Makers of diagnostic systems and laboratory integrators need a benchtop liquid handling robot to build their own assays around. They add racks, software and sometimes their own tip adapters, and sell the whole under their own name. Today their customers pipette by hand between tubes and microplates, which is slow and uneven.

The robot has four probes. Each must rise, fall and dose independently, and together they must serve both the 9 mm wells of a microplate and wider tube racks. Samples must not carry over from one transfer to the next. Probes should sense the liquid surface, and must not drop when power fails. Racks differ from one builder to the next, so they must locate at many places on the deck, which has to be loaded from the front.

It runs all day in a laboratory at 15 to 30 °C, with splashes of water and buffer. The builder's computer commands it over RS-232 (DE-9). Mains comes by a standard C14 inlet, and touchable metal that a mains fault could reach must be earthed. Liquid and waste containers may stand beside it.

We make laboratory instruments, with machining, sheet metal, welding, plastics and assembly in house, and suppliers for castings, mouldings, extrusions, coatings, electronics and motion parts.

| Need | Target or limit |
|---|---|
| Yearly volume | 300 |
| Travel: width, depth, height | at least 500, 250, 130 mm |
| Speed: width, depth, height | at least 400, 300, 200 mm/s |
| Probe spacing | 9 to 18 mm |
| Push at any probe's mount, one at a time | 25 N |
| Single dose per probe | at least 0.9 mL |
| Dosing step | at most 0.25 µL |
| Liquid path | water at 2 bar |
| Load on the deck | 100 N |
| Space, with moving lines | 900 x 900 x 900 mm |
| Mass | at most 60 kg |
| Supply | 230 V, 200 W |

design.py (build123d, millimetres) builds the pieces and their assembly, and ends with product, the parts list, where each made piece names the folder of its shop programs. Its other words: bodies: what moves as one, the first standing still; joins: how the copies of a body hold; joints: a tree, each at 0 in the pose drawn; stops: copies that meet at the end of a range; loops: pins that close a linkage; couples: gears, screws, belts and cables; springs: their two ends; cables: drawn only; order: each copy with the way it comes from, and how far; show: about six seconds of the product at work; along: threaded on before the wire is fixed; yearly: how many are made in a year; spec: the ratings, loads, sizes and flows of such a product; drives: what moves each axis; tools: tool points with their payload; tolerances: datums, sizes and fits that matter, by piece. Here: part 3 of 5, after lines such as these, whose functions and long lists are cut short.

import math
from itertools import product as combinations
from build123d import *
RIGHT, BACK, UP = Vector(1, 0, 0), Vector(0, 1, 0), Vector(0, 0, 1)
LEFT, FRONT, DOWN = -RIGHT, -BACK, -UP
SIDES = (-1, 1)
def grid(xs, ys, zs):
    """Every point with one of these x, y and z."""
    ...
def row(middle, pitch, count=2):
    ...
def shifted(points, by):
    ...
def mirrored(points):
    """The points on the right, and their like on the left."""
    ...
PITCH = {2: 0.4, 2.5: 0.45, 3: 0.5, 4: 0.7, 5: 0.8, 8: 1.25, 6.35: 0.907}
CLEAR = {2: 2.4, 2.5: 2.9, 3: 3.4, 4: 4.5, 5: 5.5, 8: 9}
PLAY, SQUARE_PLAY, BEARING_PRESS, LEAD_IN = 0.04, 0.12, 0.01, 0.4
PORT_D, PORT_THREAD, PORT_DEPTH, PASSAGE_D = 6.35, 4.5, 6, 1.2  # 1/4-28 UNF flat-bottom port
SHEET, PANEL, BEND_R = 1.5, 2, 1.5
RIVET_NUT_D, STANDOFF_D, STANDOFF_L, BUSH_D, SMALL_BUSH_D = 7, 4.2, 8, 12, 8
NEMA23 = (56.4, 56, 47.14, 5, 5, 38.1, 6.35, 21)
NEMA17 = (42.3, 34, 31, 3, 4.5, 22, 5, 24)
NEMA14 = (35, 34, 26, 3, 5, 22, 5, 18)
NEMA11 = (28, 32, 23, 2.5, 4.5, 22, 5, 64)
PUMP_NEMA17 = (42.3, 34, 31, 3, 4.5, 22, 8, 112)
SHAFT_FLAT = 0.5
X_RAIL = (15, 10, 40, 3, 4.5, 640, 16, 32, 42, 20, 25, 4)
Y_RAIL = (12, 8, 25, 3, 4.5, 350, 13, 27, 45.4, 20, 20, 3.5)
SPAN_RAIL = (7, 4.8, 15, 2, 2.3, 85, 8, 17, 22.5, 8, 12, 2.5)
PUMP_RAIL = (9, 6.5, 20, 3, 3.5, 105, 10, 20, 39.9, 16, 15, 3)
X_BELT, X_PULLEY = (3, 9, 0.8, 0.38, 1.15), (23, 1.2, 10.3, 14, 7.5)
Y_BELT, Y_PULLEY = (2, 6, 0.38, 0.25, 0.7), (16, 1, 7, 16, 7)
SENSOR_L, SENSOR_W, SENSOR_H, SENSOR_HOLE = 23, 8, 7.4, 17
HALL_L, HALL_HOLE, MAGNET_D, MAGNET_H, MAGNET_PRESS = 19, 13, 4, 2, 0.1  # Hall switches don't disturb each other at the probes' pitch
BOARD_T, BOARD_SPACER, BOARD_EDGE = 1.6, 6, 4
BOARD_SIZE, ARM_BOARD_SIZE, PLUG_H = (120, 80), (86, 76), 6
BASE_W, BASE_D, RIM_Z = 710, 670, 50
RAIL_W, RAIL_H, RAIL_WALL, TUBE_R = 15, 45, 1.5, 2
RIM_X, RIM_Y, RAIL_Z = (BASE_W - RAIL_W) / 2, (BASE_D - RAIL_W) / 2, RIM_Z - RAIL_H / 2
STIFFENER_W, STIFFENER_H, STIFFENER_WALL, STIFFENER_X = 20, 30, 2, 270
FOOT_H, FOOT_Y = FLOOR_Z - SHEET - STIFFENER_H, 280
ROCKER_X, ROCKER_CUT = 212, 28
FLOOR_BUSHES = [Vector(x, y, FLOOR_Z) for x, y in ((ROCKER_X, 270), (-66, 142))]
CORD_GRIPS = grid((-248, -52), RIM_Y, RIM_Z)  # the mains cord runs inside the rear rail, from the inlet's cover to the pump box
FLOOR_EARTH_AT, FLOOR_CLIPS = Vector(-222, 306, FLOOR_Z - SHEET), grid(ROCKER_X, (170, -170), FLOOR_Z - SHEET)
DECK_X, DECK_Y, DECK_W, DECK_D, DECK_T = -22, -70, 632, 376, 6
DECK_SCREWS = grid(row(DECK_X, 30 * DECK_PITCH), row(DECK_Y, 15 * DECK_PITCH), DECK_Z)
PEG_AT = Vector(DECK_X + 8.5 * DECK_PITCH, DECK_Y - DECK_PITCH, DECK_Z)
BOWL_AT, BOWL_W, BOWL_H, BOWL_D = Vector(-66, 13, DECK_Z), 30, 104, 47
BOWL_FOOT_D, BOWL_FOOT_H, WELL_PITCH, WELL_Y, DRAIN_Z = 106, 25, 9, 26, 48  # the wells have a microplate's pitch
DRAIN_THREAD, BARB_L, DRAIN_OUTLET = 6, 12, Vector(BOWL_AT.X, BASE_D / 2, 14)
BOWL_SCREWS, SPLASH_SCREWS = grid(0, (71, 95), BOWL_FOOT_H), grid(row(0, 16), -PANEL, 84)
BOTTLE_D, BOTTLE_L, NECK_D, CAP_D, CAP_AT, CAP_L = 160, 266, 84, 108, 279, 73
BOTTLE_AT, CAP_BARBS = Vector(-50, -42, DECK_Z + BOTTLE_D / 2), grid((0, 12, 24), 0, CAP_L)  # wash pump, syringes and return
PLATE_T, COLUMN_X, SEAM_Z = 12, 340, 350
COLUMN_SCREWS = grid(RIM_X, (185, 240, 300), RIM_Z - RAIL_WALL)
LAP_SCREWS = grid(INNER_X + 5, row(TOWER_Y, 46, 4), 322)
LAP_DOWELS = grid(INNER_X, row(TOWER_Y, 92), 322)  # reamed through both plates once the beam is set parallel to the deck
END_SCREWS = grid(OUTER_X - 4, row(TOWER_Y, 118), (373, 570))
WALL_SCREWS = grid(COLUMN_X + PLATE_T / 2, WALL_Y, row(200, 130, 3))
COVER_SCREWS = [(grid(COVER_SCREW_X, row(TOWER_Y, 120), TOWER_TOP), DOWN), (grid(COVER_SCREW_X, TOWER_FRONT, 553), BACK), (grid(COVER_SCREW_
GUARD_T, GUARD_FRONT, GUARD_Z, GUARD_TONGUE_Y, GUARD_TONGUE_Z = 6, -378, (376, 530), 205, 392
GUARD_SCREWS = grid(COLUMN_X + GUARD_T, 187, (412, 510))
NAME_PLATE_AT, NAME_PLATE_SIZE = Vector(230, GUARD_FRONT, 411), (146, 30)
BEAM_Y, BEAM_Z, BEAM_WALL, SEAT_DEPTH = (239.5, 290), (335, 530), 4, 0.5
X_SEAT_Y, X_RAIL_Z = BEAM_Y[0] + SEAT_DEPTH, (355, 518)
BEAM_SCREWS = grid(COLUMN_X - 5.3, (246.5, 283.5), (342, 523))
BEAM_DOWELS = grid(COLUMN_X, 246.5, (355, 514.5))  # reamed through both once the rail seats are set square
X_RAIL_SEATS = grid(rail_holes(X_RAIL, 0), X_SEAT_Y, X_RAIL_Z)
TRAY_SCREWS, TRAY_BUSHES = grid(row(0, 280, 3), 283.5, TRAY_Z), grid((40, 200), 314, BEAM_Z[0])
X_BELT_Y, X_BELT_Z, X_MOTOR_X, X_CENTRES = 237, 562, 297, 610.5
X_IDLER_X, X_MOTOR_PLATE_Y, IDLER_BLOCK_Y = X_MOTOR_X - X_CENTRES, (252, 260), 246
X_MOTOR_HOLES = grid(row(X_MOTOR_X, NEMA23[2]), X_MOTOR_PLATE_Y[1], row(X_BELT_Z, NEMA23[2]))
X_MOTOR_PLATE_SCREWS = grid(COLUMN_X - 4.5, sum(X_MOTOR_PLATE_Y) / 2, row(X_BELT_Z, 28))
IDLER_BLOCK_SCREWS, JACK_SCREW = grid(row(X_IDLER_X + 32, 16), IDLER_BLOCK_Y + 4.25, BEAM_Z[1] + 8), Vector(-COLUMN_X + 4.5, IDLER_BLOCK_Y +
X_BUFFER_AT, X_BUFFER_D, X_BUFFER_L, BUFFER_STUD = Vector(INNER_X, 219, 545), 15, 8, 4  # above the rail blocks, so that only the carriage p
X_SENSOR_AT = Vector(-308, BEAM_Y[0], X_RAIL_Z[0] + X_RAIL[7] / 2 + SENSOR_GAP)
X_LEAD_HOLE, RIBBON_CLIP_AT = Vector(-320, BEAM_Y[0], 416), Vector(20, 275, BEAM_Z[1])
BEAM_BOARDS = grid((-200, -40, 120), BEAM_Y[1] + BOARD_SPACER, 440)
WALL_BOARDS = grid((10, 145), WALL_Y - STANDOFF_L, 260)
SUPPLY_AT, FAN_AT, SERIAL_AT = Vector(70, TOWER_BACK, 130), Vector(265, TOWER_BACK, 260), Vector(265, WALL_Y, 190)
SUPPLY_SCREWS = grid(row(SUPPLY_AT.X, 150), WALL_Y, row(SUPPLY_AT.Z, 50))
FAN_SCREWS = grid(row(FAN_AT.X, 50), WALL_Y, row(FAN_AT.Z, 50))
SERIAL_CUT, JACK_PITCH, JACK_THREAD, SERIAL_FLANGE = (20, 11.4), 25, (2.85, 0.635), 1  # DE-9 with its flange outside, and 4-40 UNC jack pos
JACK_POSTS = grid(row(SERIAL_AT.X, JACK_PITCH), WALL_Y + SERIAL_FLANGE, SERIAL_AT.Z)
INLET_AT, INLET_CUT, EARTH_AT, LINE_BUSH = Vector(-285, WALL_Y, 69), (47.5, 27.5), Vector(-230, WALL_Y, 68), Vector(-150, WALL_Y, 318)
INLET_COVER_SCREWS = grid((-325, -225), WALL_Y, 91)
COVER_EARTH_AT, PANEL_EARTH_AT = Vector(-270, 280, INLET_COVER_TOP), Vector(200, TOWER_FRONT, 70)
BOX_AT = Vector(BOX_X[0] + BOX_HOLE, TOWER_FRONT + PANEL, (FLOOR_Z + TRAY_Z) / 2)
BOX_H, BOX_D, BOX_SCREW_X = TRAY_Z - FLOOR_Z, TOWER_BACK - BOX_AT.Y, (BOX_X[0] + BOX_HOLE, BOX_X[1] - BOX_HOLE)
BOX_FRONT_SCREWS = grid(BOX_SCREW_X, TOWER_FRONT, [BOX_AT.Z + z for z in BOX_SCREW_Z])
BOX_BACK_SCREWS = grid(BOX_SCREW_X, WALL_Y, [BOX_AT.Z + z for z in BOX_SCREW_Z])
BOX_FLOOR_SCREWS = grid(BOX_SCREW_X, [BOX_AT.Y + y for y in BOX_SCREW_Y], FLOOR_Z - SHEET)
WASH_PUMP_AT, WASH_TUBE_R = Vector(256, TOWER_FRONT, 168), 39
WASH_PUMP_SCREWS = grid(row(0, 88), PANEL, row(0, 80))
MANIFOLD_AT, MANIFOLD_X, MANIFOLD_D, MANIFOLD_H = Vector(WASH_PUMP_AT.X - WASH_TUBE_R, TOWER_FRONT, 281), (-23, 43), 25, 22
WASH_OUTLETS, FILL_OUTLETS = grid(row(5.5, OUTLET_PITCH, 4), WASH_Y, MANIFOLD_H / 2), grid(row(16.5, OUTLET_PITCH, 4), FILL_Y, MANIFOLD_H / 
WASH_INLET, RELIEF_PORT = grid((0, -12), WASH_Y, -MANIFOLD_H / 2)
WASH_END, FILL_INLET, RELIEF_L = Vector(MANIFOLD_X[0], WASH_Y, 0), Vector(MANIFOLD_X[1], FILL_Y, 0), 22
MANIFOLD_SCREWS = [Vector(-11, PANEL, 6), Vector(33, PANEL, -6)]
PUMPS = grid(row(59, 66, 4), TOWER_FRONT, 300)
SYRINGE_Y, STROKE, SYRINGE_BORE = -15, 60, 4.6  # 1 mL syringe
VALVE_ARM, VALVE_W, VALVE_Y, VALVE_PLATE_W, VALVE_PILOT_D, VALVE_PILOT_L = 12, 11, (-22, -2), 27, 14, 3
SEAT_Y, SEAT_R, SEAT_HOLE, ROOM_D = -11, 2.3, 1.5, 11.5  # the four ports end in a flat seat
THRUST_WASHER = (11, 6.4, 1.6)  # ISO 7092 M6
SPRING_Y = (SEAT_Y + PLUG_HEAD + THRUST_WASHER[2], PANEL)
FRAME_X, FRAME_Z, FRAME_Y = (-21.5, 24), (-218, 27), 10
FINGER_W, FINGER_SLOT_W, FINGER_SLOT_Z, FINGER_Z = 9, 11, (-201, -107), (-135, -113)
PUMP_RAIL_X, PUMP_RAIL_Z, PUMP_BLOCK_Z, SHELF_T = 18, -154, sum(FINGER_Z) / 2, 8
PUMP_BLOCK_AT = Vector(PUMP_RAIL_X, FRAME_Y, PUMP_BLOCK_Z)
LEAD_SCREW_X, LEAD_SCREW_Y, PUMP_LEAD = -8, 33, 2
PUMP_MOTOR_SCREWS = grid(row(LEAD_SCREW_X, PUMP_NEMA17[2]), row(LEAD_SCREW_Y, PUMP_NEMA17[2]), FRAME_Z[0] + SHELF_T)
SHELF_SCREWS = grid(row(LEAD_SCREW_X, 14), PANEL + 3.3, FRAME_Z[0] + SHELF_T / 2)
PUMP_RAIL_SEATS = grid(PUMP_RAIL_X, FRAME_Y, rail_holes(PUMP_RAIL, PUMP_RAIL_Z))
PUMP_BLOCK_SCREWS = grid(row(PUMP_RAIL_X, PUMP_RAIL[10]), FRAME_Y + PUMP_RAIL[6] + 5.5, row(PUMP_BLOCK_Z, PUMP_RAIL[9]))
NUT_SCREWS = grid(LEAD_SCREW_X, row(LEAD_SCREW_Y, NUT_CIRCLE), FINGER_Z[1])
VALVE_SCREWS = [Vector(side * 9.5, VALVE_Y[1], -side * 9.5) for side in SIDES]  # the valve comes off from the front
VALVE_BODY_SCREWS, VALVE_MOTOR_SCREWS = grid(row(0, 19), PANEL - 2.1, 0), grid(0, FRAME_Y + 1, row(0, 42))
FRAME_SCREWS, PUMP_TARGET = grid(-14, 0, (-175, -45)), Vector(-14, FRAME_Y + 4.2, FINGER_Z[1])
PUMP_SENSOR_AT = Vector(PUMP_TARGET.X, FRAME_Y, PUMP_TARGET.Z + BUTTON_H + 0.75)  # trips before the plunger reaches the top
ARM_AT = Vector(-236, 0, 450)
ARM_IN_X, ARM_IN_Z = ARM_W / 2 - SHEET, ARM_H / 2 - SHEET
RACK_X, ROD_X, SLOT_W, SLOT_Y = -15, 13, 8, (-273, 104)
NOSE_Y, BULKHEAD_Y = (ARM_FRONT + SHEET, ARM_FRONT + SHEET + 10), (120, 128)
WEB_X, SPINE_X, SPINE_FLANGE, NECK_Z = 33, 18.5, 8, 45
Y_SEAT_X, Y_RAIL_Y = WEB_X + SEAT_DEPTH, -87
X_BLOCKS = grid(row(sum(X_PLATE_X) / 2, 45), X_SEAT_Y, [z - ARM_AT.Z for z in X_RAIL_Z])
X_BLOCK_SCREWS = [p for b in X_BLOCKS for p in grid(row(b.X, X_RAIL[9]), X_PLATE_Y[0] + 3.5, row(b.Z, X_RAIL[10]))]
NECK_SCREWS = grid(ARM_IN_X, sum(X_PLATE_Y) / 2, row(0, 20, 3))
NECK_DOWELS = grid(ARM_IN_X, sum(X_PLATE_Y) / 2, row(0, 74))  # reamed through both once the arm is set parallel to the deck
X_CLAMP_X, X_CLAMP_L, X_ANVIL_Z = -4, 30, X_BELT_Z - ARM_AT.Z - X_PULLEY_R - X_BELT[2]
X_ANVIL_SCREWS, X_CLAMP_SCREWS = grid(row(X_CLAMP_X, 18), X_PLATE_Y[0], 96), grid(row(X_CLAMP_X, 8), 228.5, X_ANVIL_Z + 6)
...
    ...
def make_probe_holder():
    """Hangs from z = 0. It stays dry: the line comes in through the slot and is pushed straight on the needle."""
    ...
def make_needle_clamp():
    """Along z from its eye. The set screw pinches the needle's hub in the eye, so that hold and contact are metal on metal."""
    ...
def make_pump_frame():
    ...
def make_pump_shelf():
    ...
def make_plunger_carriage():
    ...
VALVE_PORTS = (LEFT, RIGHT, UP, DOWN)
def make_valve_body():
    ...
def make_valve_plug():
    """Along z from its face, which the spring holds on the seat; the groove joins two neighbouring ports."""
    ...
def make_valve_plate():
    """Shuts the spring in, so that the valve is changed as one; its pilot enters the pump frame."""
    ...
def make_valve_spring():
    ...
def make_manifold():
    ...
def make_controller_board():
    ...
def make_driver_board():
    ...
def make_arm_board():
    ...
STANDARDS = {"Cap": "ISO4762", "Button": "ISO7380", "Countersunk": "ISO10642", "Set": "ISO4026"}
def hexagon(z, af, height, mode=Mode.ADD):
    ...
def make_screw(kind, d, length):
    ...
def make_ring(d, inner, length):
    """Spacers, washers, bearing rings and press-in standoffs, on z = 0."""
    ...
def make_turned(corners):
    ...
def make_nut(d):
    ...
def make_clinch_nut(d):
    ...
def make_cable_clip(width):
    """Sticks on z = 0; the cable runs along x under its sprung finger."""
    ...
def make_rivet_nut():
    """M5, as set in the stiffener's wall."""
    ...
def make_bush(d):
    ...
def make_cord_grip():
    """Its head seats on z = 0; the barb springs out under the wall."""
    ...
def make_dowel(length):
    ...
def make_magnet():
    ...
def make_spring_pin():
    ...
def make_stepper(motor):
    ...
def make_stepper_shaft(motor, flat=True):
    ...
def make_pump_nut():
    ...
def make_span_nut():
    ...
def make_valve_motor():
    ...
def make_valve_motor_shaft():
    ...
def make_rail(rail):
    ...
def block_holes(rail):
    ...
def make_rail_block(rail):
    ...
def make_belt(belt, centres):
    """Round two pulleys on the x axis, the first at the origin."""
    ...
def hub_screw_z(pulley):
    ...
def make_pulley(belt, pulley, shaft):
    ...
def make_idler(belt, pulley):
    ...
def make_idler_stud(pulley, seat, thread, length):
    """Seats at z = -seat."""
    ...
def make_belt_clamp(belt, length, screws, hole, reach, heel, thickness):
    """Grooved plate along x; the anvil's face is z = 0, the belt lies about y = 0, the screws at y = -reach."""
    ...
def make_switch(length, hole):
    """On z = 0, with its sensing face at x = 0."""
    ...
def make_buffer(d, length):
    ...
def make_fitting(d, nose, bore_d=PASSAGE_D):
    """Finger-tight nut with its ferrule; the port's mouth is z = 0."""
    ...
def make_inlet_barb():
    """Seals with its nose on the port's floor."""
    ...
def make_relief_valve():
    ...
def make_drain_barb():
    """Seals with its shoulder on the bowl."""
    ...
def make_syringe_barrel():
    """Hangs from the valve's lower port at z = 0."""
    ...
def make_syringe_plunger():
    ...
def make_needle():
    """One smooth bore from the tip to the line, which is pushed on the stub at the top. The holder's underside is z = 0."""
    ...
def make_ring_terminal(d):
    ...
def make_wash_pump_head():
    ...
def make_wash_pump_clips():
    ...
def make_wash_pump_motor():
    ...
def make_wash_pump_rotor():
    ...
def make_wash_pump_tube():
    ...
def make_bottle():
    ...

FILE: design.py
def make_bottle_cap():
    r, n = CAP_D / 2, NECK_D / 2
    with BuildPart() as cap:
        turned([(n, 0), (r - 3, 0), (r - 3, 48, 3), (r - 8, 48), (r - 9, CAP_L, 5), (0, CAP_L), (0, CAP_L - 3), (n - 3, CAP_L - 3), (n - 3, 40), (n, 40)])
        with PolarLocations(r - 3, 18):
            Cylinder(3.5, 42, align=(Align.CENTER, Align.CENTER, Align.MIN))
        for barb, d in zip(CAP_BARBS, (6, 4.5, 3.5)):
            boss([barb], UP, d, 10)
            drill([barb + UP * 10], DOWN, d - 1.5, 13)
    return cap.part


def make_power_supply():
    with BuildPart() as supply:
        block(about(215), about(115), (0, 30))
        block((-107.5, -90), about(115), (14, 30), Mode.SUBTRACT)
        drill(grid(row(0, 150), row(0, 50), 0), UP, 4, 4)
        boss(grid(-99, row(0, 9.5, 9), 14), UP, 6, 2.5)  # L, N, earth, three minus, three plus
        drill(grid(row(5, 16, 10), row(0, 16, 6), 30), DOWN, 8, 1)
    return supply.part


def make_fan():
    with BuildPart() as fan:
        prism("z", (0, 25), rectangle(about(60), about(60), 4))
        drill(grid(0, 0, 0), UP, 57, 25)
        drill(grid(row(0, 50), row(0, 50), 0), UP, 4.3, 25)
        boss(grid(0, 0, 0), UP, 31, 23)
        with PolarLocations(22, 3):
            Box(15, 3, 3, align=(Align.CENTER, Align.CENTER, Align.MIN))
        with Locations((0, 0, 14)), PolarLocations(21, 7):
            Box(13, 16, 1, rotation=(45, 0, 0))
    return fan.part


def snap_barbs(width, wall):
    """Two sprung legs that catch behind a wall under z = 0."""
    edge, catch = width / 2, -wall - 0.05
    for side in SIDES:
        prism("y", about(8), [(side * u, z) for u, z in ((edge, catch), (edge + 0.6, catch), (edge, catch - 5))])
        prism("y", about(9), rectangle(sorted((side * (edge - 2), side * (edge - 1))), (-10, 0)), Mode.SUBTRACT)


def make_mains_inlet():
    with BuildPart() as inlet:
        prism("z", (0, 3), rectangle(about(51.5), about(31), 2))
        prism("z", (-24, 0), rectangle(about(INLET_CUT[0]), about(INLET_CUT[1]), 1))
        prism("z", (-12, 3), [(-20, -12, 1), (-10, -12), (-5, -7), (-5, 7), (-10, 12), (-20, 12, 1)], Mode.SUBTRACT)
        block((-3, 5), about(24), (3, 3.8))  # fuse drawer
        snap_barbs(INLET_CUT[0], PANEL)
        block((9, 21), about(19), (3, 6))  # mains switch
        with Locations(*grid(-15, row(0, 14), -6), (-11, 0, -6), *grid(row(0, 9, 3), 0, -28)):
            Box(4, 1.5, 12)  # pins and tabs
    return inlet.part


def make_serial_socket():
    """IEC 60807-3 shell size E; its flange lies on z = 0."""
    with BuildPart() as socket:
        prism("z", (0, SERIAL_FLANGE), rectangle(about(31), about(12.5), 1))
        prism("z", (0, SERIAL_FLANGE + 6), [(-8.5, 4, 2), (-7.1, -4, 2), (7.1, -4, 2), (8.5, 4, 2)])
        prism("z", (-9, 0), rectangle(about(19.3), about(10.8), 2))
        drill(grid(row(0, JACK_PITCH), 0, 0), UP, 3.1, SERIAL_FLANGE)
        drill(grid(row(0, 2.77, 5), 1.42, SERIAL_FLANGE + 6) + grid(row(0, 2.77, 4), -1.42, SERIAL_FLANGE + 6), DOWN, 1.1, 5)
    return socket.part


def make_jack_post():
    with BuildPart() as post:
        hexagon(0, 4.75, 5)
        boss(grid(0, 0, 0), DOWN, JACK_THREAD[0], 8)
        drill(grid(0, 0, 5), DOWN, JACK_THREAD[0], 4)
    return post.part


def make_jack_nut():
    with BuildPart() as nut:
        hexagon(0, 4.75, 2.4)
        drill(grid(0, 0, 0), UP, JACK_THREAD[0], 2.4)
    return nut.part


def make_stop_switch():
    with BuildPart() as switch:
        prism("z", (0, 2), rectangle(about(32), about(33), 2))
        prism("z", (-20, 0), rectangle(about(ROCKER_CUT), about(ROCKER_CUT), 3))
        prism("x", about(22), [(-12, 2), (12, 2), (12, 6), (0, 3), (-12, 2.6)])
        snap_barbs(ROCKER_CUT, RAIL_WALL)
        with Locations(*grid(row(0, 12), row(0, 10), -24)):
            Box(6.3, 0.8, 8)
    return switch.part


# Places
FOUR = range(4)
CARRIAGE_AT = ARM_AT + BACK * CARRIAGE_Y
SLIDES = [CARRIAGE_AT + FRONT * (k * PROBE_PITCH) for k in FOUR]
SLIDE_BODIES, SLIDE_RAILS = ["carriage", "slide 2", "slide 3", "slide 4"], (1, 0, 1, 0)
Y_BLOCK_AT = CARRIAGE_AT + Vector(Y_SEAT_X, Y_BLOCK_Y, 0)
SPAN_BLOCKS = [SLIDES[k] + Vector(Y_PLATE_X[0], lead * SPAN_RAIL[9] / 2, SPAN_RAILS[SLIDE_RAILS[k]].Z) for k, lead in ((1, 1), (2, -1), (3, -1))]
SLIDE_NAMES = ["Probe slide-1", "Lower probe slide-1", "Probe slide-2", "Lower probe slide-2"]
HOLDERS, RACK_GUIDES = shifted(SLIDES, UP * HOLDER_TOP), shifted(SLIDES, UP * RACK_GUIDE_Z)
NEEDLES = shifted(HOLDERS, Vector(NEEDLE_X, 0, -HOLDER_H))
CLAMPS = shifted(HOLDERS, Vector(NEEDLE_X + CLAMP_EYE / 2 - HUB_R, 0, CONTACT_Z))
SPRING_PINS = [p for k in FOUR for p in (HOLDERS[k] + Vector(RACK_X, 0, HOLDER_PIN_Z), RACK_GUIDES[k] + Vector(RACK_X, 0, GUIDE_PIN_Z))]
RACKS = shifted(SLIDES, Vector(RACK_X, 0, RACK_TOP - RACK_L))
# Each square shaft is turned so that a tooth of its pinion stands in a gap of its rack.
PHASES = [math.degrees(((RACK_TOP - RACK_L + RACK_FIRST_GAP - z + RACK_PITCH / 2) % RACK_PITCH - RACK_PITCH / 2) / PINION_R) for z in SHAFT_Z]
LEVER_WAY = Vector(0, -PROBE_PITCH, LEVER_RISE).normalized()
X_MOTOR_AT, X_PULLEY_AT = Vector(X_MOTOR_X, X_MOTOR_PLATE_Y[1], X_BELT_Z), Vector(X_MOTOR_X, X_BELT_Y, X_BELT_Z)
X_IDLER_AT = X_PULLEY_AT + LEFT * X_CENTRES
Y_MOTOR_AT, Y_PULLEY_AT = ARM_AT + Vector(Y_SEAT_X - Y_SPACER, Y_MOTOR_Y, Y_BELT_Z), ARM_AT + Vector(Y_BELT_X, Y_MOTOR_Y, Y_BELT_Z)
Y_IDLER_AT = Y_PULLEY_AT + FRONT * Y_CENTRES
SPAN_MOTOR_AT = CARRIAGE_AT + Vector(SPAN_X, SPAN_BRACKET_Y[0], 0)
PUMP_MOTORS = shifted(PUMPS, Vector(LEAD_SCREW_X, LEAD_SCREW_Y, FRAME_Z[0]))
SYRINGES = shifted(PUMPS, Vector(0, SYRINGE_Y, -VALVE_ARM))
FEET = grid(row(0, 2 * STIFFENER_X), row(0, 2 * FOOT_Y), 0)
ROCKER_AT = Vector(ROCKER_X, -BASE_D / 2, RAIL_Z)
DRIVER_PLACES = [aim(p, BACK, LEFT) for p in BEAM_BOARDS[:2]] + [aim(p, FRONT) for p in WALL_BOARDS]
CONTROLLER_PLACE, ARM_BOARD_PLACE = aim(BEAM_BOARDS[2], BACK, LEFT), aim(ARM_AT + ARM_BOARD_AT, FRONT)
# Earth studs: the sheet's far face, the way they stand, the sheet's thickness, the way the terminal lies
EARTHS = [(EARTH_AT, FRONT, PANEL, DOWN), (FLOOR_EARTH_AT, UP, SHEET, FRONT), (COVER_EARTH_AT, DOWN, SHEET, RIGHT), (PANEL_EARTH_AT, BACK, PANEL, UP)]
# Home switches: body, sensing face, the way they stand off their seat, the way they lie
SWITCHES = [("frame", X_SENSOR_AT, FRONT, UP), ("arm", ARM_AT + Y_SENSOR_AT, LEFT, DOWN), ("carriage", CARRIAGE_AT + SPAN_SENSOR_AT, LEFT, UP),
            *[(SLIDE_BODIES[k], SLIDES[k] + Z_SENSOR_AT, LEFT, UP) for k in FOUR], *[("frame", p + PUMP_SENSOR_AT, BACK, UP) for p in PUMPS]]
SWITCH_NAMES = [f"{piece}-{n}" for piece, ns in (("Home switch", (1, 2, 3)), ("Probe switch", (1, 2, 3, 4)), ("Home switch", (4, 5, 6, 7))) for n in ns]
SWITCH_SIZES = [(HALL_L, HALL_HOLE) if copy.startswith("Probe") else (SENSOR_L, SENSOR_HOLE) for copy in SWITCH_NAMES]


def on_shaft(k, y, way=BACK):
    return aim(ARM_AT + Vector(SHAFT_X, y, SHAFT_Z[k]), way) * Rot(0, 0, PHASES[k] * way.Y)


def valve_port(k, way):
    return PUMPS[k] + BACK * SYRINGE_Y + way * VALVE_ARM


def in_arm(points):
    return shifted(points, ARM_AT)


def in_carriage(points):
    return shifted(points, CARRIAGE_AT)


def handed(points, side):
    return [Vector(side * p.X, p.Y, p.Z) for p in points]


# Screws by the joint that they hold: kind, thread, length, seats, the way the shank points, body
SCREWS = {
    "feet": ("Button", 5, 16, shifted(FEET, UP * 8), UP, "frame"),
    "columns": ("Cap", 5, 14, mirrored(COLUMN_SCREWS), UP, "frame"),
    "deck": ("Countersunk", 4, 12, DECK_SCREWS, DOWN, "frame"),
    "wash bowl": ("Button", 4, 30, shifted(BOWL_SCREWS, BOWL_AT), DOWN, "frame"),
    "splash plate": ("Button", 3, 8, shifted(SPLASH_SCREWS, BOWL_AT), BACK, "frame"),
    "X rails": ("Cap", 3, 12, shifted(X_RAIL_SEATS, FRONT * (X_RAIL[1] - X_RAIL[4])), BACK, "frame"),
    "X motor": ("Cap", 4, 12, shifted(X_MOTOR_HOLES, BACK * NEMA23[4]), FRONT, "frame"),
    "X motor plate": ("Cap", 4, 16, X_MOTOR_PLATE_SCREWS, LEFT, "frame"),
    "X pulley": ("Set", 3, 4, [X_PULLEY_AT + FRONT * hub_screw_z(X_PULLEY) + LEFT * (NEMA23[6] / 2 - SHAFT_FLAT + 4)], RIGHT, "x pulley"),
    "idler block": ("Cap", 4, 16, IDLER_BLOCK_SCREWS, DOWN, "frame"),
    "jack": ("Cap", 4, 20, [JACK_SCREW], RIGHT, "frame"),
    "beam boards": ("Cap", 3, 12, shifted(board_seats(BEAM_BOARDS), BACK * BOARD_T), FRONT, "frame"),
    "tray": ("Button", 4, 8, TRAY_SCREWS, UP, "frame"),
    "box front": ("Button", 4, 8, BOX_FRONT_SCREWS, BACK, "frame"),
    "box floor": ("Button", 4, 8, BOX_FLOOR_SCREWS, UP, "frame"),
    "back wall": ("Serrated", 4, 8, mirrored(WALL_SCREWS) + BOX_BACK_SCREWS, FRONT, "frame"),  # they bite through the paint, and so earth the columns and the box sides

    "supply": ("Button", 4, 5, SUPPLY_SCREWS, FRONT, "frame"),
    "fan": ("Cap", 4, 35, FAN_SCREWS, FRONT, "frame"),
    "wall boards": ("Button", 3, 6, shifted(board_seats(WALL_BOARDS), FRONT * BOARD_T), BACK, "frame"),
    "inlet cover": ("Button", 3, 6, INLET_COVER_SCREWS, FRONT, "frame"),
    "wash pump": ("Cap", 4, 12, shifted(WASH_PUMP_SCREWS, WASH_PUMP_AT), FRONT, "frame"),
    "manifold": ("Button", 3, 8, shifted(MANIFOLD_SCREWS, MANIFOLD_AT), FRONT, "frame"),
    "X blocks": ("Cap", 3, 10, in_arm(X_BLOCK_SCREWS), BACK, "arm"),
    "X anvil": ("Cap", 3, 16, in_arm(X_ANVIL_SCREWS), BACK, "arm"),
    "X clamp": ("Cap", 3, 12, in_arm(X_CLAMP_SCREWS), DOWN, "arm"),
    "cable bracket": ("Button", 3, 8, in_arm(BRACKET_SCREWS), DOWN, "arm"),
    "arm board": ("Cap", 3, 12, in_arm(shifted(board_seats([ARM_BOARD_AT], ARM_BOARD_SIZE), FRONT * BOARD_T)), BACK, "arm"),
    "Y rail": ("Cap", 3, 8, in_arm(shifted(Y_RAIL_SEATS, LEFT * (Y_RAIL[1] - Y_RAIL[4]))), RIGHT, "arm"),
    "Y motor": ("Cap", 3, 40, in_arm(shifted(Y_MOTOR_SCREWS, RIGHT * Y_WASHER)), LEFT, "arm"),
    "Y pulley": ("Set", 3, 4, [Y_PULLEY_AT + RIGHT * hub_screw_z(Y_PULLEY) + FRONT * (NEMA17[6] / 2 - SHAFT_FLAT + 4)], BACK, "y pulley"),
    "Z motors": ("Cap", 3, 12, in_arm(Z_MOTOR_SCREWS), BACK, "arm"),
    "bulkhead": ("Countersunk", 4, 12, in_arm(SPINE_SCREWS), LEFT, "arm"),
    "cheek": ("Countersunk", 4, 12, in_arm(CHEEK_SCREWS), RIGHT, "arm"),
    "nose": ("Cap", 4, 16, in_arm(NOSE_SCREWS), BACK, "arm"),
    "arm top": ("Button", 3, 6, in_arm(ARM_TOP_SCREWS), DOWN, "arm"),
    "arm left": ("Button", 3, 6, in_arm(ARM_LEFT_SCREWS), RIGHT, "arm"),
    "arm right": ("Button", 3, 6, in_arm(ARM_RIGHT_SCREWS), LEFT, "arm"),
    "tube guide": ("Button", 4, 16, in_arm(GUIDE_SCREWS), LEFT, "arm"),
    "tube guide lid": ("Button", 2.5, 8, in_arm(GUIDE_LID_SCREWS), LEFT, "arm"),
    "post": ("Button", 4, 25, in_arm(POST_SCREWS), LEFT, "arm"),
    "post top": ("Button", 4, 16, in_arm(POST_TOP_SCREWS), RIGHT, "arm"),
    "Y block": ("Cap", 3, 8, in_carriage(shifted(Y_BLOCK_SCREWS, RIGHT)), RIGHT, "carriage"),
    "Y anvil": ("Cap", 3, 12, in_carriage(Y_ANVIL_SCREWS), RIGHT, "carriage"),
    "Y clamp": ("Cap", 3, 25, in_carriage(Y_CLAMP_SCREWS), DOWN, "carriage"),
    "span rails": ("Cap", 2, 6, in_carriage(shifted(SPAN_RAIL_SEATS, LEFT * (SPAN_RAIL[1] - SPAN_RAIL[4]))), RIGHT, "carriage"),
    "span bracket": ("Cap", 3, 10, in_carriage(SPAN_BRACKET_SCREWS), LEFT, "carriage"),
    "span motor": ("Cap", 2.5, 10, in_carriage(SPAN_MOTOR_SCREWS), FRONT, "carriage"),
    "span nut": ("Cap", 2, 8, shifted(SPAN_NUT_SCREWS, SLIDES[3]), FRONT, "slide 4"),
}
for side, hand in zip(SIDES, ("left", "right")):
    SCREWS |= {
        f"beam {hand}": ("Cap", 5, 16, handed(BEAM_SCREWS, side), LEFT * side, "frame"),
        f"lap {hand}": ("Cap", 5, 14, handed(LAP_SCREWS, side), RIGHT * side, "frame"),
        f"end plate {hand}": ("Button", 8, 20, handed(END_SCREWS, side), LEFT * side, "frame"),
        f"guard {hand}": ("Button", 4, 16, handed(GUARD_SCREWS, side), LEFT * side, "frame"),
        f"neck {hand}": ("Cap", 4, 16, in_arm(handed(NECK_SCREWS, side)), LEFT * side, "arm")}
for k, (seats, way) in enumerate(COVER_SCREWS):
    SCREWS[f"top cover {k}"] = ("Button", 3, 6, mirrored(seats), way, "frame")
for k, (body, face, off, along) in enumerate(SWITCHES):
    SCREWS[f"switch {k}"] = ("Cap", 3, 12, [face + off * SENSOR_H + along * SWITCH_SIZES[k][1]], -off, body)
for k in FOUR:
    slide, probe, pump, coupling = SLIDE_BODIES[k], f"probe {k + 1}", PUMPS[k], on_shaft(k, COUPLING_Y)
    inward = Plane(coupling).x_dir
    SCREWS |= {
        f"slide {k}": ("Cap", 2, 6, shifted(SLIDE_SCREWS[SLIDE_RAILS[k]], SLIDES[k]), RIGHT, slide),
        f"lid {k}": ("Countersunk", 2, 6, shifted(LID_SCREWS, SLIDES[k]), FRONT, slide),
        f"push {k}": ("Set", 2.5, PUSH_L, [SLIDES[k] + PUSH_SCREWS[SLIDE_RAILS[k]]], DOWN * SIDES[SLIDE_RAILS[k]], slide),
        f"coupling front {k}": ("Set", 3, 4, [coupling.position + BACK * COUPLING_SCREWS[0] - inward * (COUPLING_D / 2)], inward, f"z shaft {k + 1}"),
        f"coupling rear {k}": ("Set", 3, 4, [coupling.position + BACK * COUPLING_SCREWS[1] - inward * (COUPLING_D / 2)], inward, f"z shaft {k + 1}"),
        f"contact {k}": ("Set", 3, 16, [HOLDERS[k] + Vector(NEEDLE_X + HUB_R + 16, 0, CONTACT_Z)], LEFT, probe),
        f"pump rail {k}": ("Cap", 3, 8, shifted(PUMP_RAIL_SEATS, pump + BACK * (PUMP_RAIL[1] - PUMP_RAIL[4])), FRONT, "frame"),
        f"pump motor {k}": ("Cap", 3, 12, shifted(PUMP_MOTOR_SCREWS, pump), DOWN, "frame"),
        f"shelf {k}": ("Cap", 3, 12, shifted(SHELF_SCREWS, pump), BACK, "frame"),
        f"pump frame {k}": ("Button", 4, 8, shifted(FRAME_SCREWS, pump), BACK, "frame"),
        f"valve {k}": ("Button", 3, 10, shifted(VALVE_SCREWS, pump), BACK, "frame"),
        f"valve body {k}": ("Cap", 2, 8, shifted(VALVE_BODY_SCREWS, pump), FRONT, "frame"),
        f"valve motor {k}": ("Button", 3, 6, shifted(VALVE_MOTOR_SCREWS, pump), FRONT, "frame"),
        f"pump block {k}": ("Cap", 3, 8, shifted(PUMP_BLOCK_SCREWS, pump), FRONT, f"plunger {k + 1}"),
        f"pump nut {k}": ("Cap", 3, 25, shifted(NUT_SCREWS, pump), DOWN, f"plunger {k + 1}"),
        f"pump target {k}": ("Button", 3, 6, [pump + PUMP_TARGET], DOWN, f"plunger {k + 1}"),
        f"plunger {k}": ("Cap", 3, 25, [pump + Vector(0, SYRINGE_Y, FINGER_Z[0])], UP, f"plunger {k + 1}")}

LOCKED = (("Button", 3, 6), ("Button", 4, 8), ("Button", 4, 30), ("Set", 2.5, PUSH_L), ("Set", 3, 4))  # these clamp thin sheet or plastic, or move with an axis


def screw_name(kind, d, length):
    return f"{kind} screw M{d}x{length}" + " with thread lock" * ((kind, d, length) in LOCKED)


SCREW_SEATS, SCREW_NAMES = {}, {}
for joint, (kind, d, length, seats, way, body) in SCREWS.items():
    taken = SCREW_SEATS.setdefault((kind, d, length), [])
    SCREW_NAMES[joint] = [f"{screw_name(kind, d, length)}-{len(taken) + n + 1}" for n in range(len(seats))]
    taken += [aim(p, -way) for p in seats]


def copies(piece, places):
    return [place * piece for place in places]


def screws(*size):
    return copies(make_screw(*size), SCREW_SEATS[size])


def aimed(points, way, along=None):
    return [aim(p, way, along) for p in points]


def at(points):
    return [Pos(p) for p in points]


if __name__ == "__main__":
    arm, carriage = Pos(ARM_AT), Pos(CARRIAGE_AT)
    x_block, span_block = make_rail_block(X_RAIL), make_rail_block(SPAN_RAIL)
    shoulder = [(0, -5), (1.5, -5), (1.5, 0), ((PIN_D - PLAY) / 2, 0), ((PIN_D - PLAY) / 2, LEVER_T + 0.4), (3.5, LEVER_T + 0.4), (3.5, LEVER_T + 2.9), (0, LEVER_T + 2.9)]
    assembly = Compound(children=[
        Pos(0, -RIM_Y, RAIL_Z) * make_front_rail(),  # Front rail-1
        Pos(0, RIM_Y, RAIL_Z) * Rot(0, 0, 180) * make_rear_rail(),  # Rear rail-1
        Pos(RIM_X, 0, RAIL_Z) * Rot(0, 0, 90) * make_right_rail(),  # Right rail-1
        Pos(-RIM_X, 0, RAIL_Z) * Rot(0, 0, -90) * make_left_rail(),  # Left rail-1
        *copies(make_stiffener(), aimed(grid(row(0, STIFFENER_X, 3), 0, FOOT_H + STIFFENER_H / 2), UP, BACK)),  # Stiffener
        make_base_floor(),  # Base floor-1
        *copies(make_turned([(5.5, 0), (12.5, 0), (15, FOOT_H - 1), (2.7, FOOT_H - 1), (2.7, 8), (5.5, 8)]), at(FEET)),  # Foot
        *copies(make_rivet_nut(), at(shifted(FEET, UP * FOOT_H))),  # Rivet nut
        *copies(make_clinch_nut(4), aimed(shifted(DECK_SCREWS, DOWN * (DECK_T + SHEET)), DOWN)),  # Clinch nut
        *copies(make_bush(BUSH_D), [*at(FLOOR_BUSHES + TRAY_BUSHES), aim(LINE_BUSH, BACK), aim(DRAIN_OUTLET, BACK), aim(DRAIN_OUTLET + FRONT * RAIL_W, FRONT)]),  # Cable bush
        *copies(make_bush(SMALL_BUSH_D), [aim(X_LEAD_HOLE, FRONT), aim(X_LEAD_HOLE + BACK * (BEAM_Y[1] - BEAM_Y[0]), BACK)]),  # Lead bush
        *copies(make_cord_grip(), at(CORD_GRIPS)),  # Cord grip
        *copies(make_cable_clip(10), [*aimed(FLOOR_CLIPS, DOWN, BACK), aim(ARM_AT + Y_CLIP_AT, UP, FRONT)]),  # Cable clip
        Pos(RIBBON_CLIP_AT) * make_cable_clip(26),  # Ribbon clip-1
        aim(ROCKER_AT, FRONT) * make_stop_switch(),  # Stop switch-1
        make_deck(),  # Deck-1
        Pos(PEG_AT) * make_deck_peg(),  # Deck peg-1
        Pos(BOWL_AT) * make_wash_bowl(),  # Wash bowl-1
        Pos(BOWL_AT) * make_splash_plate(),  # Splash plate-1
        aim(BOWL_AT + Vector(0, BOWL_D, DRAIN_Z), BACK) * make_drain_barb(),  # Drain barb-1
        aim(BOTTLE_AT, RIGHT) * make_bottle(),  # Bottle-1
        aim(BOTTLE_AT + RIGHT * CAP_AT, RIGHT) * make_bottle_cap(),  # Bottle cap-1
        make_left_column(),  # Left column-1
        make_right_column(),  # Right column-1
        make_left_end_plate(),  # Left end plate-1
        make_right_end_plate(),  # Right end plate-1
        make_left_beam_end(),  # Left beam end-1
        make_right_beam_end(),  # Right beam end-1
        make_x_beam(),  # X beam-1
        *copies(make_dowel(20), [aim(p, way * side) for side in SIDES for dowels, way in ((BEAM_DOWELS, LEFT), (LAP_DOWELS, RIGHT)) for p in handed(dowels, side)]),  # Tower dowel
        make_beam_tray(),  # Beam tray-1
        make_top_cover(),  # Top cover-1
        make_back_wall(),  # Back wall-1
        make_inlet_cover(),  # Inlet cover-1
        *copies(make_clinch_nut(3), aimed(shifted(INLET_COVER_SCREWS, FRONT * (PANEL + SHEET)), FRONT)),  # Cover nut
        *copies(make_pump_box_side(), at(grid(BOX_SCREW_X, BOX_AT.Y, BOX_AT.Z))),  # Pump box side
        make_pump_panel(),  # Pump panel-1
        *copies(make_guard_side(), at(grid((-COLUMN_X - GUARD_T, COLUMN_X), 0, 0))),  # Guard side
        Pos(0, GUARD_FRONT, sum(GUARD_Z) / 2) * make_guard_front(),  # Guard front-1
        Pos(NAME_PLATE_AT) * make_name_plate(),  # Name plate-1
        aim(SUPPLY_AT, FRONT) * make_power_supply(),  # Power supply-1
        aim(FAN_AT, FRONT) * make_fan(),  # Fan-1
        aim(INLET_AT, BACK) * make_mains_inlet(),  # Mains inlet-1
        aim(SERIAL_AT, BACK) * make_serial_socket(),  # Serial socket-1
        *copies(make_jack_post(), aimed(JACK_POSTS, BACK)),  # Jack post
        *copies(make_jack_nut(), aimed(shifted(JACK_POSTS, FRONT * (SERIAL_FLANGE + PANEL)), FRONT)),  # Jack nut
        *copies(make_turned([(0, 0), (2, 0), (2, 10), (0, 10)]), [aim(p, way) for p, way, _, _ in EARTHS]),  # Earth stud
        *copies(make_ring_terminal(4), [aim(p + way * t, way, along) for p, way, t, along in EARTHS]),  # Earth terminal
        *copies(make_nut(4), [aim(p + way * (t + 0.6), way) for p, way, t, _ in EARTHS] + aimed(shifted(FAN_SCREWS, FRONT * (PANEL + 25)), FRONT)),  # Nut M4
        *copies(make_ring(STANDOFF_D, 3, STANDOFF_L), aimed(shifted(board_seats(WALL_BOARDS), BACK * STANDOFF_L), FRONT)),  # Standoff
        *copies(make_ring(6, 3.2, BOARD_SPACER), aimed(board_seats(BEAM_BOARDS), FRONT) + aimed(in_arm(board_seats([ARM_BOARD_AT], ARM_BOARD_SIZE)), BACK)),  # Board spacer
        *copies(make_driver_board(), DRIVER_PLACES),  # Driver board
        CONTROLLER_PLACE * make_controller_board(),  # Controller board-1
        ARM_BOARD_PLACE * make_arm_board(),  # Arm board-1
        *copies(make_switch(SENSOR_L, SENSOR_HOLE), [aim(*switch[1:]) for switch in SWITCHES[:3] + SWITCHES[7:]]),  # Home switch
        *copies(make_switch(HALL_L, HALL_HOLE), [aim(*switch[1:]) for switch in SWITCHES[3:7]]),  # Probe switch
        *copies(make_rail(X_RAIL), aimed(grid(0, X_SEAT_Y, X_RAIL_Z), FRONT)),  # X rail
        *copies(x_block, aimed(in_arm(X_BLOCKS), FRONT)),  # X rail block
        *copies(make_buffer(X_BUFFER_D, X_BUFFER_L), [aim(p, LEFT * side) for p, side in zip(mirrored([X_BUFFER_AT]), SIDES)]),  # X buffer
        make_x_motor_plate(),  # X motor plate-1
        aim(X_MOTOR_AT, FRONT, LEFT) * make_stepper(NEMA23),  # X motor-1
        aim(X_MOTOR_AT, FRONT) * make_stepper_shaft(NEMA23),  # X motor shaft-1
        aim(X_PULLEY_AT, FRONT) * make_pulley(X_BELT, X_PULLEY, NEMA23[6]),  # X pulley-1
        make_x_idler_block(),  # X idler block-1
        aim(X_IDLER_AT, FRONT) * make_idler(X_BELT, X_PULLEY),  # X idler-1
        aim(X_IDLER_AT, FRONT) * make_idler_stud(X_PULLEY, IDLER_BLOCK_Y - X_BELT_Y, 5, 10),  # X idler stud-1
        aim(X_IDLER_AT, FRONT) * make_belt(X_BELT, X_CENTRES),  # X belt-1
        arm * make_x_carriage(),  # X carriage-1
        arm * make_x_belt_anvil(),  # X belt anvil-1
        arm * Pos(X_CLAMP_X, X_BELT_Y, X_ANVIL_Z) * make_belt_clamp(X_BELT, X_CLAMP_L, 8, CLEAR[3], X_BELT_Y - X_CLAMP_SCREWS[0].Y, 4, 6),  # X belt clamp-1
        arm * make_cable_bracket(),  # Cable bracket-1
        arm * make_spine(),  # Spine-1
        *copies(make_dowel(16), aimed(in_arm(NECK_DOWELS), LEFT)),  # Arm dowel
        arm * make_cheek(),  # Cheek-1
        arm * make_bulkhead(),  # Bulkhead-1
        arm * make_nose_plate(),  # Nose plate-1
        arm * make_arm_cover(),  # Arm cover-1
        arm * make_arm_side(),  # Arm side-1
        arm * make_tube_guide(),  # Tube guide-1
        arm * make_tube_guide_lid(),  # Tube guide lid-1
        arm * make_guide_post(),  # Guide post-1
        *copies(make_ring(8, 4.3, GUIDE_T + GUIDE_LID_T), aimed(in_arm(shifted(POST_SCREWS, LEFT * POST_T)), LEFT)),  # Post spacer
        arm * aim(Vector(Y_SEAT_X, Y_RAIL_Y, 0), LEFT) * make_rail(Y_RAIL),  # Y rail-1
        aim(Y_BLOCK_AT, LEFT) * make_rail_block(Y_RAIL),  # Y rail block-1
        *copies(make_buffer(Y_BUFFER_D, Y_BUFFER_L), aimed(in_arm(Y_BUFFERS), LEFT)),  # Y buffer
        aim(Y_MOTOR_AT, RIGHT, UP) * make_stepper(NEMA17),  # Y motor-1
        aim(Y_MOTOR_AT, RIGHT) * make_stepper_shaft(NEMA17),  # Y motor shaft-1
        *copies(make_ring(6, 3.2, Y_SPACER), aimed(in_arm(shifted(Y_MOTOR_SCREWS, LEFT * (ARM_IN_X - Y_SEAT_X))), LEFT)),  # Motor spacer
        *copies(make_ring(9, 3.2, Y_WASHER), aimed(in_arm(Y_MOTOR_SCREWS), RIGHT)),  # Motor washer
        aim(Y_PULLEY_AT, RIGHT) * make_pulley(Y_BELT, Y_PULLEY, NEMA17[6]),  # Y pulley-1
        aim(Y_IDLER_AT, LEFT) * make_idler(Y_BELT, Y_PULLEY),  # Y idler-1
        aim(Y_IDLER_AT, LEFT) * make_idler_stud(Y_PULLEY, WEB_X - Y_BELT_X, 4, 5),  # Y idler stud-1
        aim(Y_IDLER_AT, RIGHT) * make_belt(Y_BELT, Y_CENTRES),  # Y belt-1
        *copies(make_stepper(NEMA14), aimed(in_arm(grid(SHAFT_X, BULKHEAD_Y[1], SHAFT_Z)), FRONT)),  # Z motor
        *copies(make_stepper_shaft(NEMA14), [on_shaft(k, BULKHEAD_Y[1], FRONT) for k in FOUR]),  # Z motor shaft
        *copies(make_coupling(), [on_shaft(k, COUPLING_Y) for k in FOUR]),  # Coupling
        *copies(make_z_shaft(), [on_shaft(k, NOSE_Y[1] + 0.1) for k in FOUR]),  # Z shaft
        *copies(make_ring(5.2, JOURNAL_D, BEARING_W), [on_shaft(k, NOSE_Y[1], FRONT) for k in FOUR]),  # Bearing inner ring
        *copies(make_ring(BEARING_D, 5.3, BEARING_W), [on_shaft(k, NOSE_Y[1], FRONT) for k in FOUR]),  # Bearing outer ring
        carriage * make_y_carriage(),  # Y carriage-1
        carriage * make_y_belt_anvil(),  # Y belt anvil-1
        carriage * aim(Vector(Y_BELT_X, Y_BLOCK_Y, Y_ANVIL_Z[0]), DOWN, FRONT) * make_belt_clamp(Y_BELT, Y_CLAMP_L, 12, 3, Y_CLAMP_SCREWS[0].X - Y_BELT_X, 2.7, 5),  # Y belt clamp-1
        *copies(make_rail(SPAN_RAIL), aimed(in_carriage(SPAN_RAILS), LEFT)),  # Span rail
        *copies(span_block, aimed(SPAN_BLOCKS, LEFT)),  # Span rail block
        carriage * make_span_bracket(),  # Span bracket-1
        aim(SPAN_MOTOR_AT, BACK) * make_stepper(NEMA11),  # Span motor-1
        aim(SPAN_MOTOR_AT, BACK) * make_stepper_shaft(NEMA11, flat=False),  # Span lead screw-1
        aim(SLIDES[3] + Vector(SPAN_X, -SLIDE_T / 2, 0), FRONT) * make_span_nut(),  # Span nut-1
        carriage * aim(LEVER_PINS[0] + LEFT * 0.2, LEFT, LEVER_WAY) * make_span_lever(),  # Span lever-1
        *copies(make_turned(shoulder), aimed([SLIDES[k] + LEVER_PINS[k] for k in FOUR], LEFT)),  # Shoulder screw
        *copies(make_probe_slide(), at(SLIDES[0::2])),  # Probe slide
        *copies(make_lower_probe_slide(), at(SLIDES[1::2])),  # Lower probe slide
        *copies(make_slide_lid(), at(SLIDES)),  # Slide lid
        *copies(make_rack_bush(), aimed(shifted(SLIDES, Vector(RACK_X, 0, SLIDE_Z[0] + RACK_BUSH_L)), DOWN)),  # Rack bush
        *copies(make_stop_bush(), at(shifted(SLIDES, Vector(RACK_X, 0, STOP_Z - STOP_BUSH_L)))),  # Stop bush
        *copies(make_pinion_bush(), [aim(SLIDES[k] + Vector(SHAFT_X, -side * POCKET_Y, SHAFT_Z[k]), BACK * side) for k in FOUR for side in SIDES]),  # Pinion bush
        *copies(make_pinion(), [on_shaft(k, SLIDES[k].Y) for k in FOUR]),  # Pinion
        *copies(make_rack(), at(RACKS)),  # Rack
        *copies(make_guide_rod(), at(shifted(SLIDES, Vector(ROD_X, 0, SLIDE_Z[1])))),  # Guide rod
        *copies(make_rack_guide(), at(RACK_GUIDES)),  # Rack guide
        *copies(make_spring_pin(), aimed(SPRING_PINS, RIGHT)),  # Spring pin
        *copies(make_turned([(0, 0), (1, 0), (1.5, 1), (1.5, 7), (0, 7)]), aimed([p + Vector(ROD_X + RACK_D / 2 + 0.02, 0, z) for p in RACK_GUIDES for z in DRAG_Z], RIGHT)),  # Drag plunger
        *copies(make_probe_holder(), at(HOLDERS)),  # Probe holder
        *copies(make_magnet(), at(shifted(HOLDERS, Vector(MAGNET_X, 0, -MAGNET_H)))),  # Magnet
        *copies(make_needle(), at(NEEDLES)),  # Needle
        *copies(make_needle_clamp(), aimed(CLAMPS, RIGHT)),  # Needle clamp
        *copies(make_ring_terminal(3), aimed(shifted(CLAMPS, RIGHT * CLAMP_Z[1]), RIGHT, UP)),  # Sense terminal
        *copies(make_nut(3), aimed(shifted(CLAMPS, RIGHT * (CLAMP_Z[1] + 0.6)), RIGHT)),  # Nut M3
        *copies(make_pump_frame(), at(PUMPS)),  # Pump frame

        *copies(make_pump_shelf(), at(PUMPS)),  # Pump shelf
        *copies(make_plunger_carriage(), at(PUMPS)),  # Plunger carriage
        *copies(make_rail(PUMP_RAIL), aimed(shifted(PUMPS, Vector(PUMP_RAIL_X, FRAME_Y, PUMP_RAIL_Z)), BACK, UP)),  # Pump rail
        *copies(make_rail_block(PUMP_RAIL), aimed(shifted(PUMPS, PUMP_BLOCK_AT), BACK, UP)),  # Pump rail block
        *copies(make_stepper(PUMP_NEMA17), aimed(PUMP_MOTORS, UP, BACK)),  # Pump motor
        *copies(make_stepper_shaft(PUMP_NEMA17, flat=False), at(PUMP_MOTORS)),  # Pump lead screw
        *copies(make_pump_nut(), aimed(shifted(PUMPS, Vector(LEAD_SCREW_X, LEAD_SCREW_Y, FINGER_Z[0])), DOWN)),  # Pump nut
        *copies(make_valve_body(), at(PUMPS)),  # Valve body
        *copies(make_valve_plug(), aimed(shifted(PUMPS, BACK * SEAT_Y), BACK)),  # Valve plug
        *copies(make_ring(*THRUST_WASHER), aimed(shifted(PUMPS, BACK * SPRING_Y[0]), FRONT)),  # Thrust washer
        *copies(make_valve_spring(), aimed(shifted(PUMPS, BACK * SPRING_Y[0]), BACK)),  # Valve spring
        *copies(make_valve_plate(), at(PUMPS)),  # Valve plate
        *copies(make_valve_motor(), aimed(shifted(PUMPS, BACK * FRAME_Y), FRONT)),  # Valve motor
        *copies(make_valve_motor_shaft(), aimed(shifted(PUMPS, BACK * FRAME_Y), FRONT)),  # Valve motor shaft
        *copies(make_syringe_barrel(), at(SYRINGES)),  # Syringe barrel
        *copies(make_syringe_plunger(), at(SYRINGES)),  # Syringe plunger
        *copies(make_fitting(PORT_D, PORT_DEPTH), [aim(valve_port(k, way), way) for k in FOUR for way in VALVE_PORTS[:3]] + at(shifted(WASH_OUTLETS + FILL_OUTLETS, MANIFOLD_AT))),  # Tube fitting
        aim(MANIFOLD_AT + WASH_END, LEFT) * make_fitting(PORT_D, PORT_DEPTH, 0),  # Port plug-1
        Pos(MANIFOLD_AT) * make_manifold(),  # Manifold-1
        *copies(make_inlet_barb(), [aim(MANIFOLD_AT + WASH_INLET, DOWN), aim(MANIFOLD_AT + FILL_INLET, RIGHT)]),  # Inlet barb
        aim(MANIFOLD_AT + RELIEF_PORT, DOWN, BACK) * make_relief_valve(),  # Relief valve-1
        Pos(WASH_PUMP_AT) * make_wash_pump_head(),  # Wash pump head-1
        Pos(WASH_PUMP_AT) * make_wash_pump_clips(),  # Wash pump clips-1
        Pos(WASH_PUMP_AT) * make_wash_pump_motor(),  # Wash pump motor-1
        Pos(WASH_PUMP_AT) * make_wash_pump_rotor(),  # Wash pump rotor-1
        Pos(WASH_PUMP_AT) * make_wash_pump_tube(),  # Wash pump tube-1
        *screws("Button", 2.5, 8),  # Button screw M2.5x8
        *screws("Button", 3, 6),  # Button screw M3x6 with thread lock
        *screws("Button", 3, 8),  # Button screw M3x8
        *screws("Button", 3, 10),  # Button screw M3x10
        *screws("Button", 4, 5),  # Button screw M4x5
        *screws("Button", 4, 8),  # Button screw M4x8 with thread lock
        *screws("Button", 4, 16),  # Button screw M4x16
        *screws("Button", 4, 25),  # Button screw M4x25
        *screws("Button", 4, 30),  # Button screw M4x30 with thread lock
        *screws("Button", 5, 16),  # Button screw M5x16
        *screws("Button", 8, 20),  # Button screw M8x20
        *screws("Cap", 2, 6),  # Cap screw M2x6
        *screws("Cap", 2, 8),  # Cap screw M2x8
        *screws("Cap", 2.5, 10),  # Cap screw M2.5x10
        *screws("Cap", 3, 8),  # Cap screw M3x8
        *screws("Cap", 3, 10),  # Cap screw M3x10
        *screws("Cap", 3, 12),  # Cap screw M3x12
        *screws("Cap", 3, 16),  # Cap screw M3x16
        *screws("Cap", 3, 25),  # Cap screw M3x25
        *screws("Cap", 3, 40),  # Cap screw M3x40
        *screws("Cap", 4, 12),  # Cap screw M4x12
        *screws("Cap", 4, 16),  # Cap screw M4x16
        *screws("Cap", 4, 20),  # Cap screw M4x20
        *screws("Cap", 4, 35),  # Cap screw M4x35
        *screws("Cap", 5, 14),  # Cap screw M5x14
        *screws("Cap", 5, 16),  # Cap screw M5x16
        *screws("Countersunk", 2, 6),  # Countersunk screw M2x6
        *screws("Countersunk", 4, 12),  # Countersunk screw M4x12
        *screws("Serrated", 4, 8),  # Serrated screw M4x8
        *screws("Set", 2.5, PUSH_L),  # Set screw M2.5x6 with thread lock
        *screws("Set", 3, 4),  # Set screw M3x4 with thread lock
        *screws("Set", 3, 16),  # Set screw M3x16
    ])


def name(piece, *ks):
    return [f"{piece}-{k + 1}" for k in ks or (0,)]


def ones(*pieces):
    return [f"{piece}-1" for piece in pieces]


def nth(k, *pieces):
    return [f"{piece}-{k + 1}" for piece in pieces]


def made(material, finish, *pieces, **more):
    return {piece: {"folder": piece.lower().replace(" ", "_"), "material": material, "finish": finish, **more} for piece in pieces}


def bought(what, material, finish, grams, threads=(), **more):
    return {"bought": what, "material": material, "finish": finish, "grams": grams, **({"threads": list(threads)} if threads else {}), **more}


def thread(male, d, points, way, length, pitch=None):
    return [{"male": male, "d": d, "pitch": pitch or PITCH[d], "from": list(p), "to": list(p + way * length)} for p in points]


def motor_threads(motor):
    return thread(False, motor[3], grid(row(0, motor[2]), row(0, motor[2]), 0), DOWN, motor[4])


def rail_unit(prefix, rail, kind, grams):
    what = f"profile rail and carriage miniature {rail[0]}, {kind}, {rail[5]} long"
    return {f"{prefix} rail": bought(what, "bearing steel", "ground steel", grams[0]),
            f"{prefix} rail block": bought(what, "bearing steel", "ground steel", grams[1], thread(False, rail[3], block_holes(rail), DOWN, rail[11]))}


def motor_unit(prefix, what, motor, grams):
    return {f"{prefix} motor": bought(what, "laminated steel", "black paint", grams[0], () if motor is NEMA23 else motor_threads(motor)),
            f"{prefix} motor shaft": bought(what, "stainless steel 303", "ground steel", grams[1])}


def belt_unit(prefix, kind, belt, pulley, shaft, seat, stud, grams):
    idler = f"toothed idler pulley {kind}, 20 teeth, on ball bearings and a stud with locking patch"
    return {f"{prefix} belt": bought(f"timing belt {kind}, {belt[0]} mm pitch, {belt[1]} wide, open", "rubber", "black rubber", grams[0], flexible=True),
            f"{prefix} pulley": bought(f"timing pulley {kind}, 20 teeth, bore {shaft}", "aluminium 6061", "aluminium", grams[1],
                                       thread(False, 3, grid(-shaft / 2, 0, hub_screw_z(pulley)), LEFT, (pulley[3] - shaft) / 2)),
            f"{prefix} idler": bought(idler, "aluminium 6061", "aluminium", grams[1]),
            f"{prefix} idler stud": bought(idler, "stainless steel 303", "stainless steel", 7, thread(True, stud[0], grid(0, 0, -seat), DOWN, stud[1]))}


O = grid(0, 0, 0)
CREAM, BLACK, BLACK_ANODISED = "#e6e0c2 paint", "black paint", "#1c1c1e anodised"
ALU, SHEET_ALU, ACETAL = "aluminium 6061-T6", "aluminium 5052-H32", "acetal (POM)"
SPAN_UNIT, PUMP_UNIT = "lead screw stepper motor NEMA 11 x 32, Tr5 x 2, 64 long, 0.06 N m", "lead screw stepper motor NEMA 17 x 34, Tr8 x 2, 112 long, 0.26 N m"
VALVE_UNIT, SYRINGE_UNIT = "geared stepper motor 24 V, can 35, 1:30, 0.3 N m, with index encoder", "glass syringe 1 mL, 60 mm stroke, 1/4-28, PTFE plunger seal"
WASH_UNIT = "peristaltic pump with NEMA 17 stepper motor 24 V, 0.5 N m, three rollers, 500 mL/min"
PIECES = {
    **made("mild steel S235", CREAM, "Front rail", "Rear rail", "Right rail", "Left rail", "Stiffener"),
    **made("steel DC01", CREAM, "Base floor", "Inlet cover"),
    **made(ALU, CREAM, "Left column", "Right column", "Left end plate", "Right end plate", "Left beam end", "Right beam end", "Pump box side"),
    **made(SHEET_ALU, CREAM, "Top cover", "Back wall", "Arm cover", "Arm side"),
    **made(SHEET_ALU, BLACK, "Beam tray", "Pump panel", "Cable bracket"),
    **made("aluminium 6063-T6", BLACK_ANODISED, "X beam", "Spine"),
    **made(ALU, BLACK_ANODISED, "X carriage", "Cheek", "Pump frame", "Pump shelf", "Plunger carriage", "Deck peg", "Valve plate"),
    **made(ALU, "#c6c1b0 anodised", "Deck"),
    **made(ALU, "aluminium", "X motor plate", "X idler block", "X belt anvil", "Bulkhead", "Nose plate", "Coupling", "Y carriage", "Y belt anvil", "Span bracket"),
    **made(ALU, "aluminium", "Probe slide", "Lower probe slide", "Guide post"),
    **made("brass C360", "brass", "Span lever", "Slide lid", "Pinion", "Needle clamp"),
    **made("stainless steel 303", "stainless steel", "Z shaft", "Rack"),
    **made("hardened shaft steel", "chrome", "Guide rod"),
    **made("phosphor bronze", "bronze", "Rack bush", "Stop bush"),
    **made("stainless steel 304", "stainless steel", "Valve spring"),
    **made("acrylic", "clear", "Guard side", "Guard front", "Tube guide", "Tube guide lid"),
    **made("acrylic", "white plastic", "Name plate"),
    **made(ACETAL, "#f0ead8 plastic", "Wash bowl", "Rack guide", "Pinion bush"),
    **made(ACETAL, "#c8c8c4 plastic", "Valve body"),
    **made(ACETAL, "black plastic", "Splash plate", "Probe holder", "Manifold"),
    **made("PTFE", "white plastic", "Valve plug"),
    **made("FR4", "green plastic", "Controller board", "Driver board", "Arm board"),
    **{screw_name(*size): {"bought": f"{STANDARDS[size[0]]} M{size[1]}x{size[2]}", "finish": "blackened steel" if size in (("Button", 3, 10), ("Button", 4, 8)) else "stainless steel"}
       for size in SCREW_SEATS if size[0] in STANDARDS},
    "Serrated screw M4x8": bought("button flange screw M4 x 8, serrated under the head", "steel", "blackened steel", 1.4, thread(True, 4, O, DOWN, 8)),
    "Tower dowel": {"bought": "ISO2338 4x20"}, "Arm dowel": {"bought": "ISO2338 4x16"}, "Magnet": {"bought": f"MAGNET {MAGNET_D}x{MAGNET_H}"},
    "Spring pin": bought("slotted spring pin ISO 8752 2 x 10, heavy duty, 2.82 kN", "spring steel", "oiled spring steel", 0.146, flexible=True),
    "Thrust washer": bought("small washer ISO 7092 M6, 6.4 x 11 x 1.6", "stainless steel 316", "stainless steel", 0.8),
    "Post spacer": bought("spacer sleeve 8 x 4.3 x 9", "aluminium", "aluminium", 0.9),
    "Cord grip": bought("strain relief bushing, hole 11.1 x 10, round cord 6", "PA6", "black plastic", 1.1),
    "Countersunk screw M2x6": bought("countersunk screw ISO 7046 M2 x 6", "stainless steel 304", "stainless steel", 0.2, thread(True, 2, grid(0, 0, -0.9), DOWN, 5.1)),
    "Nut M3": {"bought": "ISO4032 M3"}, "Nut M4": {"bought": "ISO4032 M4"}, "Clinch nut": {"bought": "CLINCH M4"}, "Cover nut": {"bought": "CLINCH M3"},
    "Standoff": {"bought": f"STANDOFF M3x{STANDOFF_L}"}, "Earth stud": {"bought": "STUD M4x10"},
    "Bearing inner ring": {"bought": "BEARING 623"}, "Bearing outer ring": {"bought": "BEARING 623"},
    "Rivet nut": bought("blind rivet nut M5, flat head, sheet 0.5-3, steel", "zinc steel", "zinc steel", 2, thread(False, 5, grid(0, 0, 3.5), UP, 5.5), set=True),
    "Foot": bought("rubber foot 30 x 14 with steel washer, screw hole M5, 21 kg", "rubber", "black rubber", 12),
    "Cable bush": bought("open snap bush, hole 12", "PA6", "black plastic", 0.5), "Lead bush": bought("open snap bush, hole 8", "PA6", "black plastic", 0.3),
    "Cable clip": bought("self-adhesive flat cable clip, 10 wide", "PA6", "white plastic", 0.5), "Ribbon clip": bought("self-adhesive flat cable clip, 26 wide", "PA6", "white plastic", 1.1),
    "Board spacer": bought("spacer sleeve 6 x 3.2 x 6", "aluminium", "aluminium", 0.3),
    "Motor spacer": bought("spacer sleeve 6 x 3.2 x 30", "aluminium", "aluminium", 1.6),
    "Motor washer": bought("thick washer M3, 9 x 3.2 x 1.5", "stainless steel 304", "stainless steel", 0.65),
    "Stop switch": bought("snap-in rocker switch, 2-pole, 16 A 30 V DC", "PA66", "black plastic", 18),
    "Power supply": bought("enclosed power supply 24 V 200 W, 8.8 A, 215 x 115 x 30", "aluminium", "aluminium", 660, thread(False, 4, grid(row(0, 150), row(0, 50), 0), UP, 4)),
    "Fan": bought("axial fan 60 x 60 x 25, 24 V 2 W, 38 m3/h", "PBT", "black plastic", 64),
    "Mains inlet": bought("IEC appliance inlet C14 with mains switch and fuse T 4 A, 10 A, snap-in", "PA6", "black plastic", 45),
    "Serial socket": bought("D-sub DE-9 panel socket, RS-232", "steel", "zinc steel", 8),
    "Jack post": bought("D-sub jack post 4-40 UNC, 5 high, stud 8 long", "brass", "nickel", 1, thread(True, JACK_THREAD[0], O, DOWN, 8, JACK_THREAD[1])),
    "Jack nut": bought("nut 4-40 UNC, small pattern", "brass", "nickel", 0.3, thread(False, JACK_THREAD[0], O, UP, 2.4, JACK_THREAD[1])),
    "Earth terminal": bought("ring terminal M4, crimped", "copper", "tin", 0.45), "Sense terminal": bought("ring terminal M3, crimped", "copper", "tin", 0.4),
    "Home switch": bought("inductive proximity switch 8 x 7.4 x 23, 24 V, NPN, 2.5 mm", "PBT", "black plastic", 4),
    "Probe switch": bought("Hall effect proximity switch 8 x 7.4 x 19, 24 V, NPN, unipolar, 20 mT", "PBT", "black plastic", 2.5),
    "X buffer": bought("polyurethane buffer 15 x 8, 90 Shore A, with M4 stud", "rubber", "black rubber", 3, thread(True, BUFFER_STUD, O, DOWN, 5)),
    "Y buffer": bought("steel stop pin with urethane sleeve 9 x 18 and M4 stud", "stainless steel 303", "black rubber", 5, thread(True, 4, O, DOWN, 5)),
    **rail_unit("X", X_RAIL, "standard", (680, 59)), **rail_unit("Y", Y_RAIL, "long", (228, 54)),
    **rail_unit("Span", SPAN_RAIL, "standard", (19, 10)), **rail_unit("Pump", PUMP_RAIL, "long", (40, 26)),
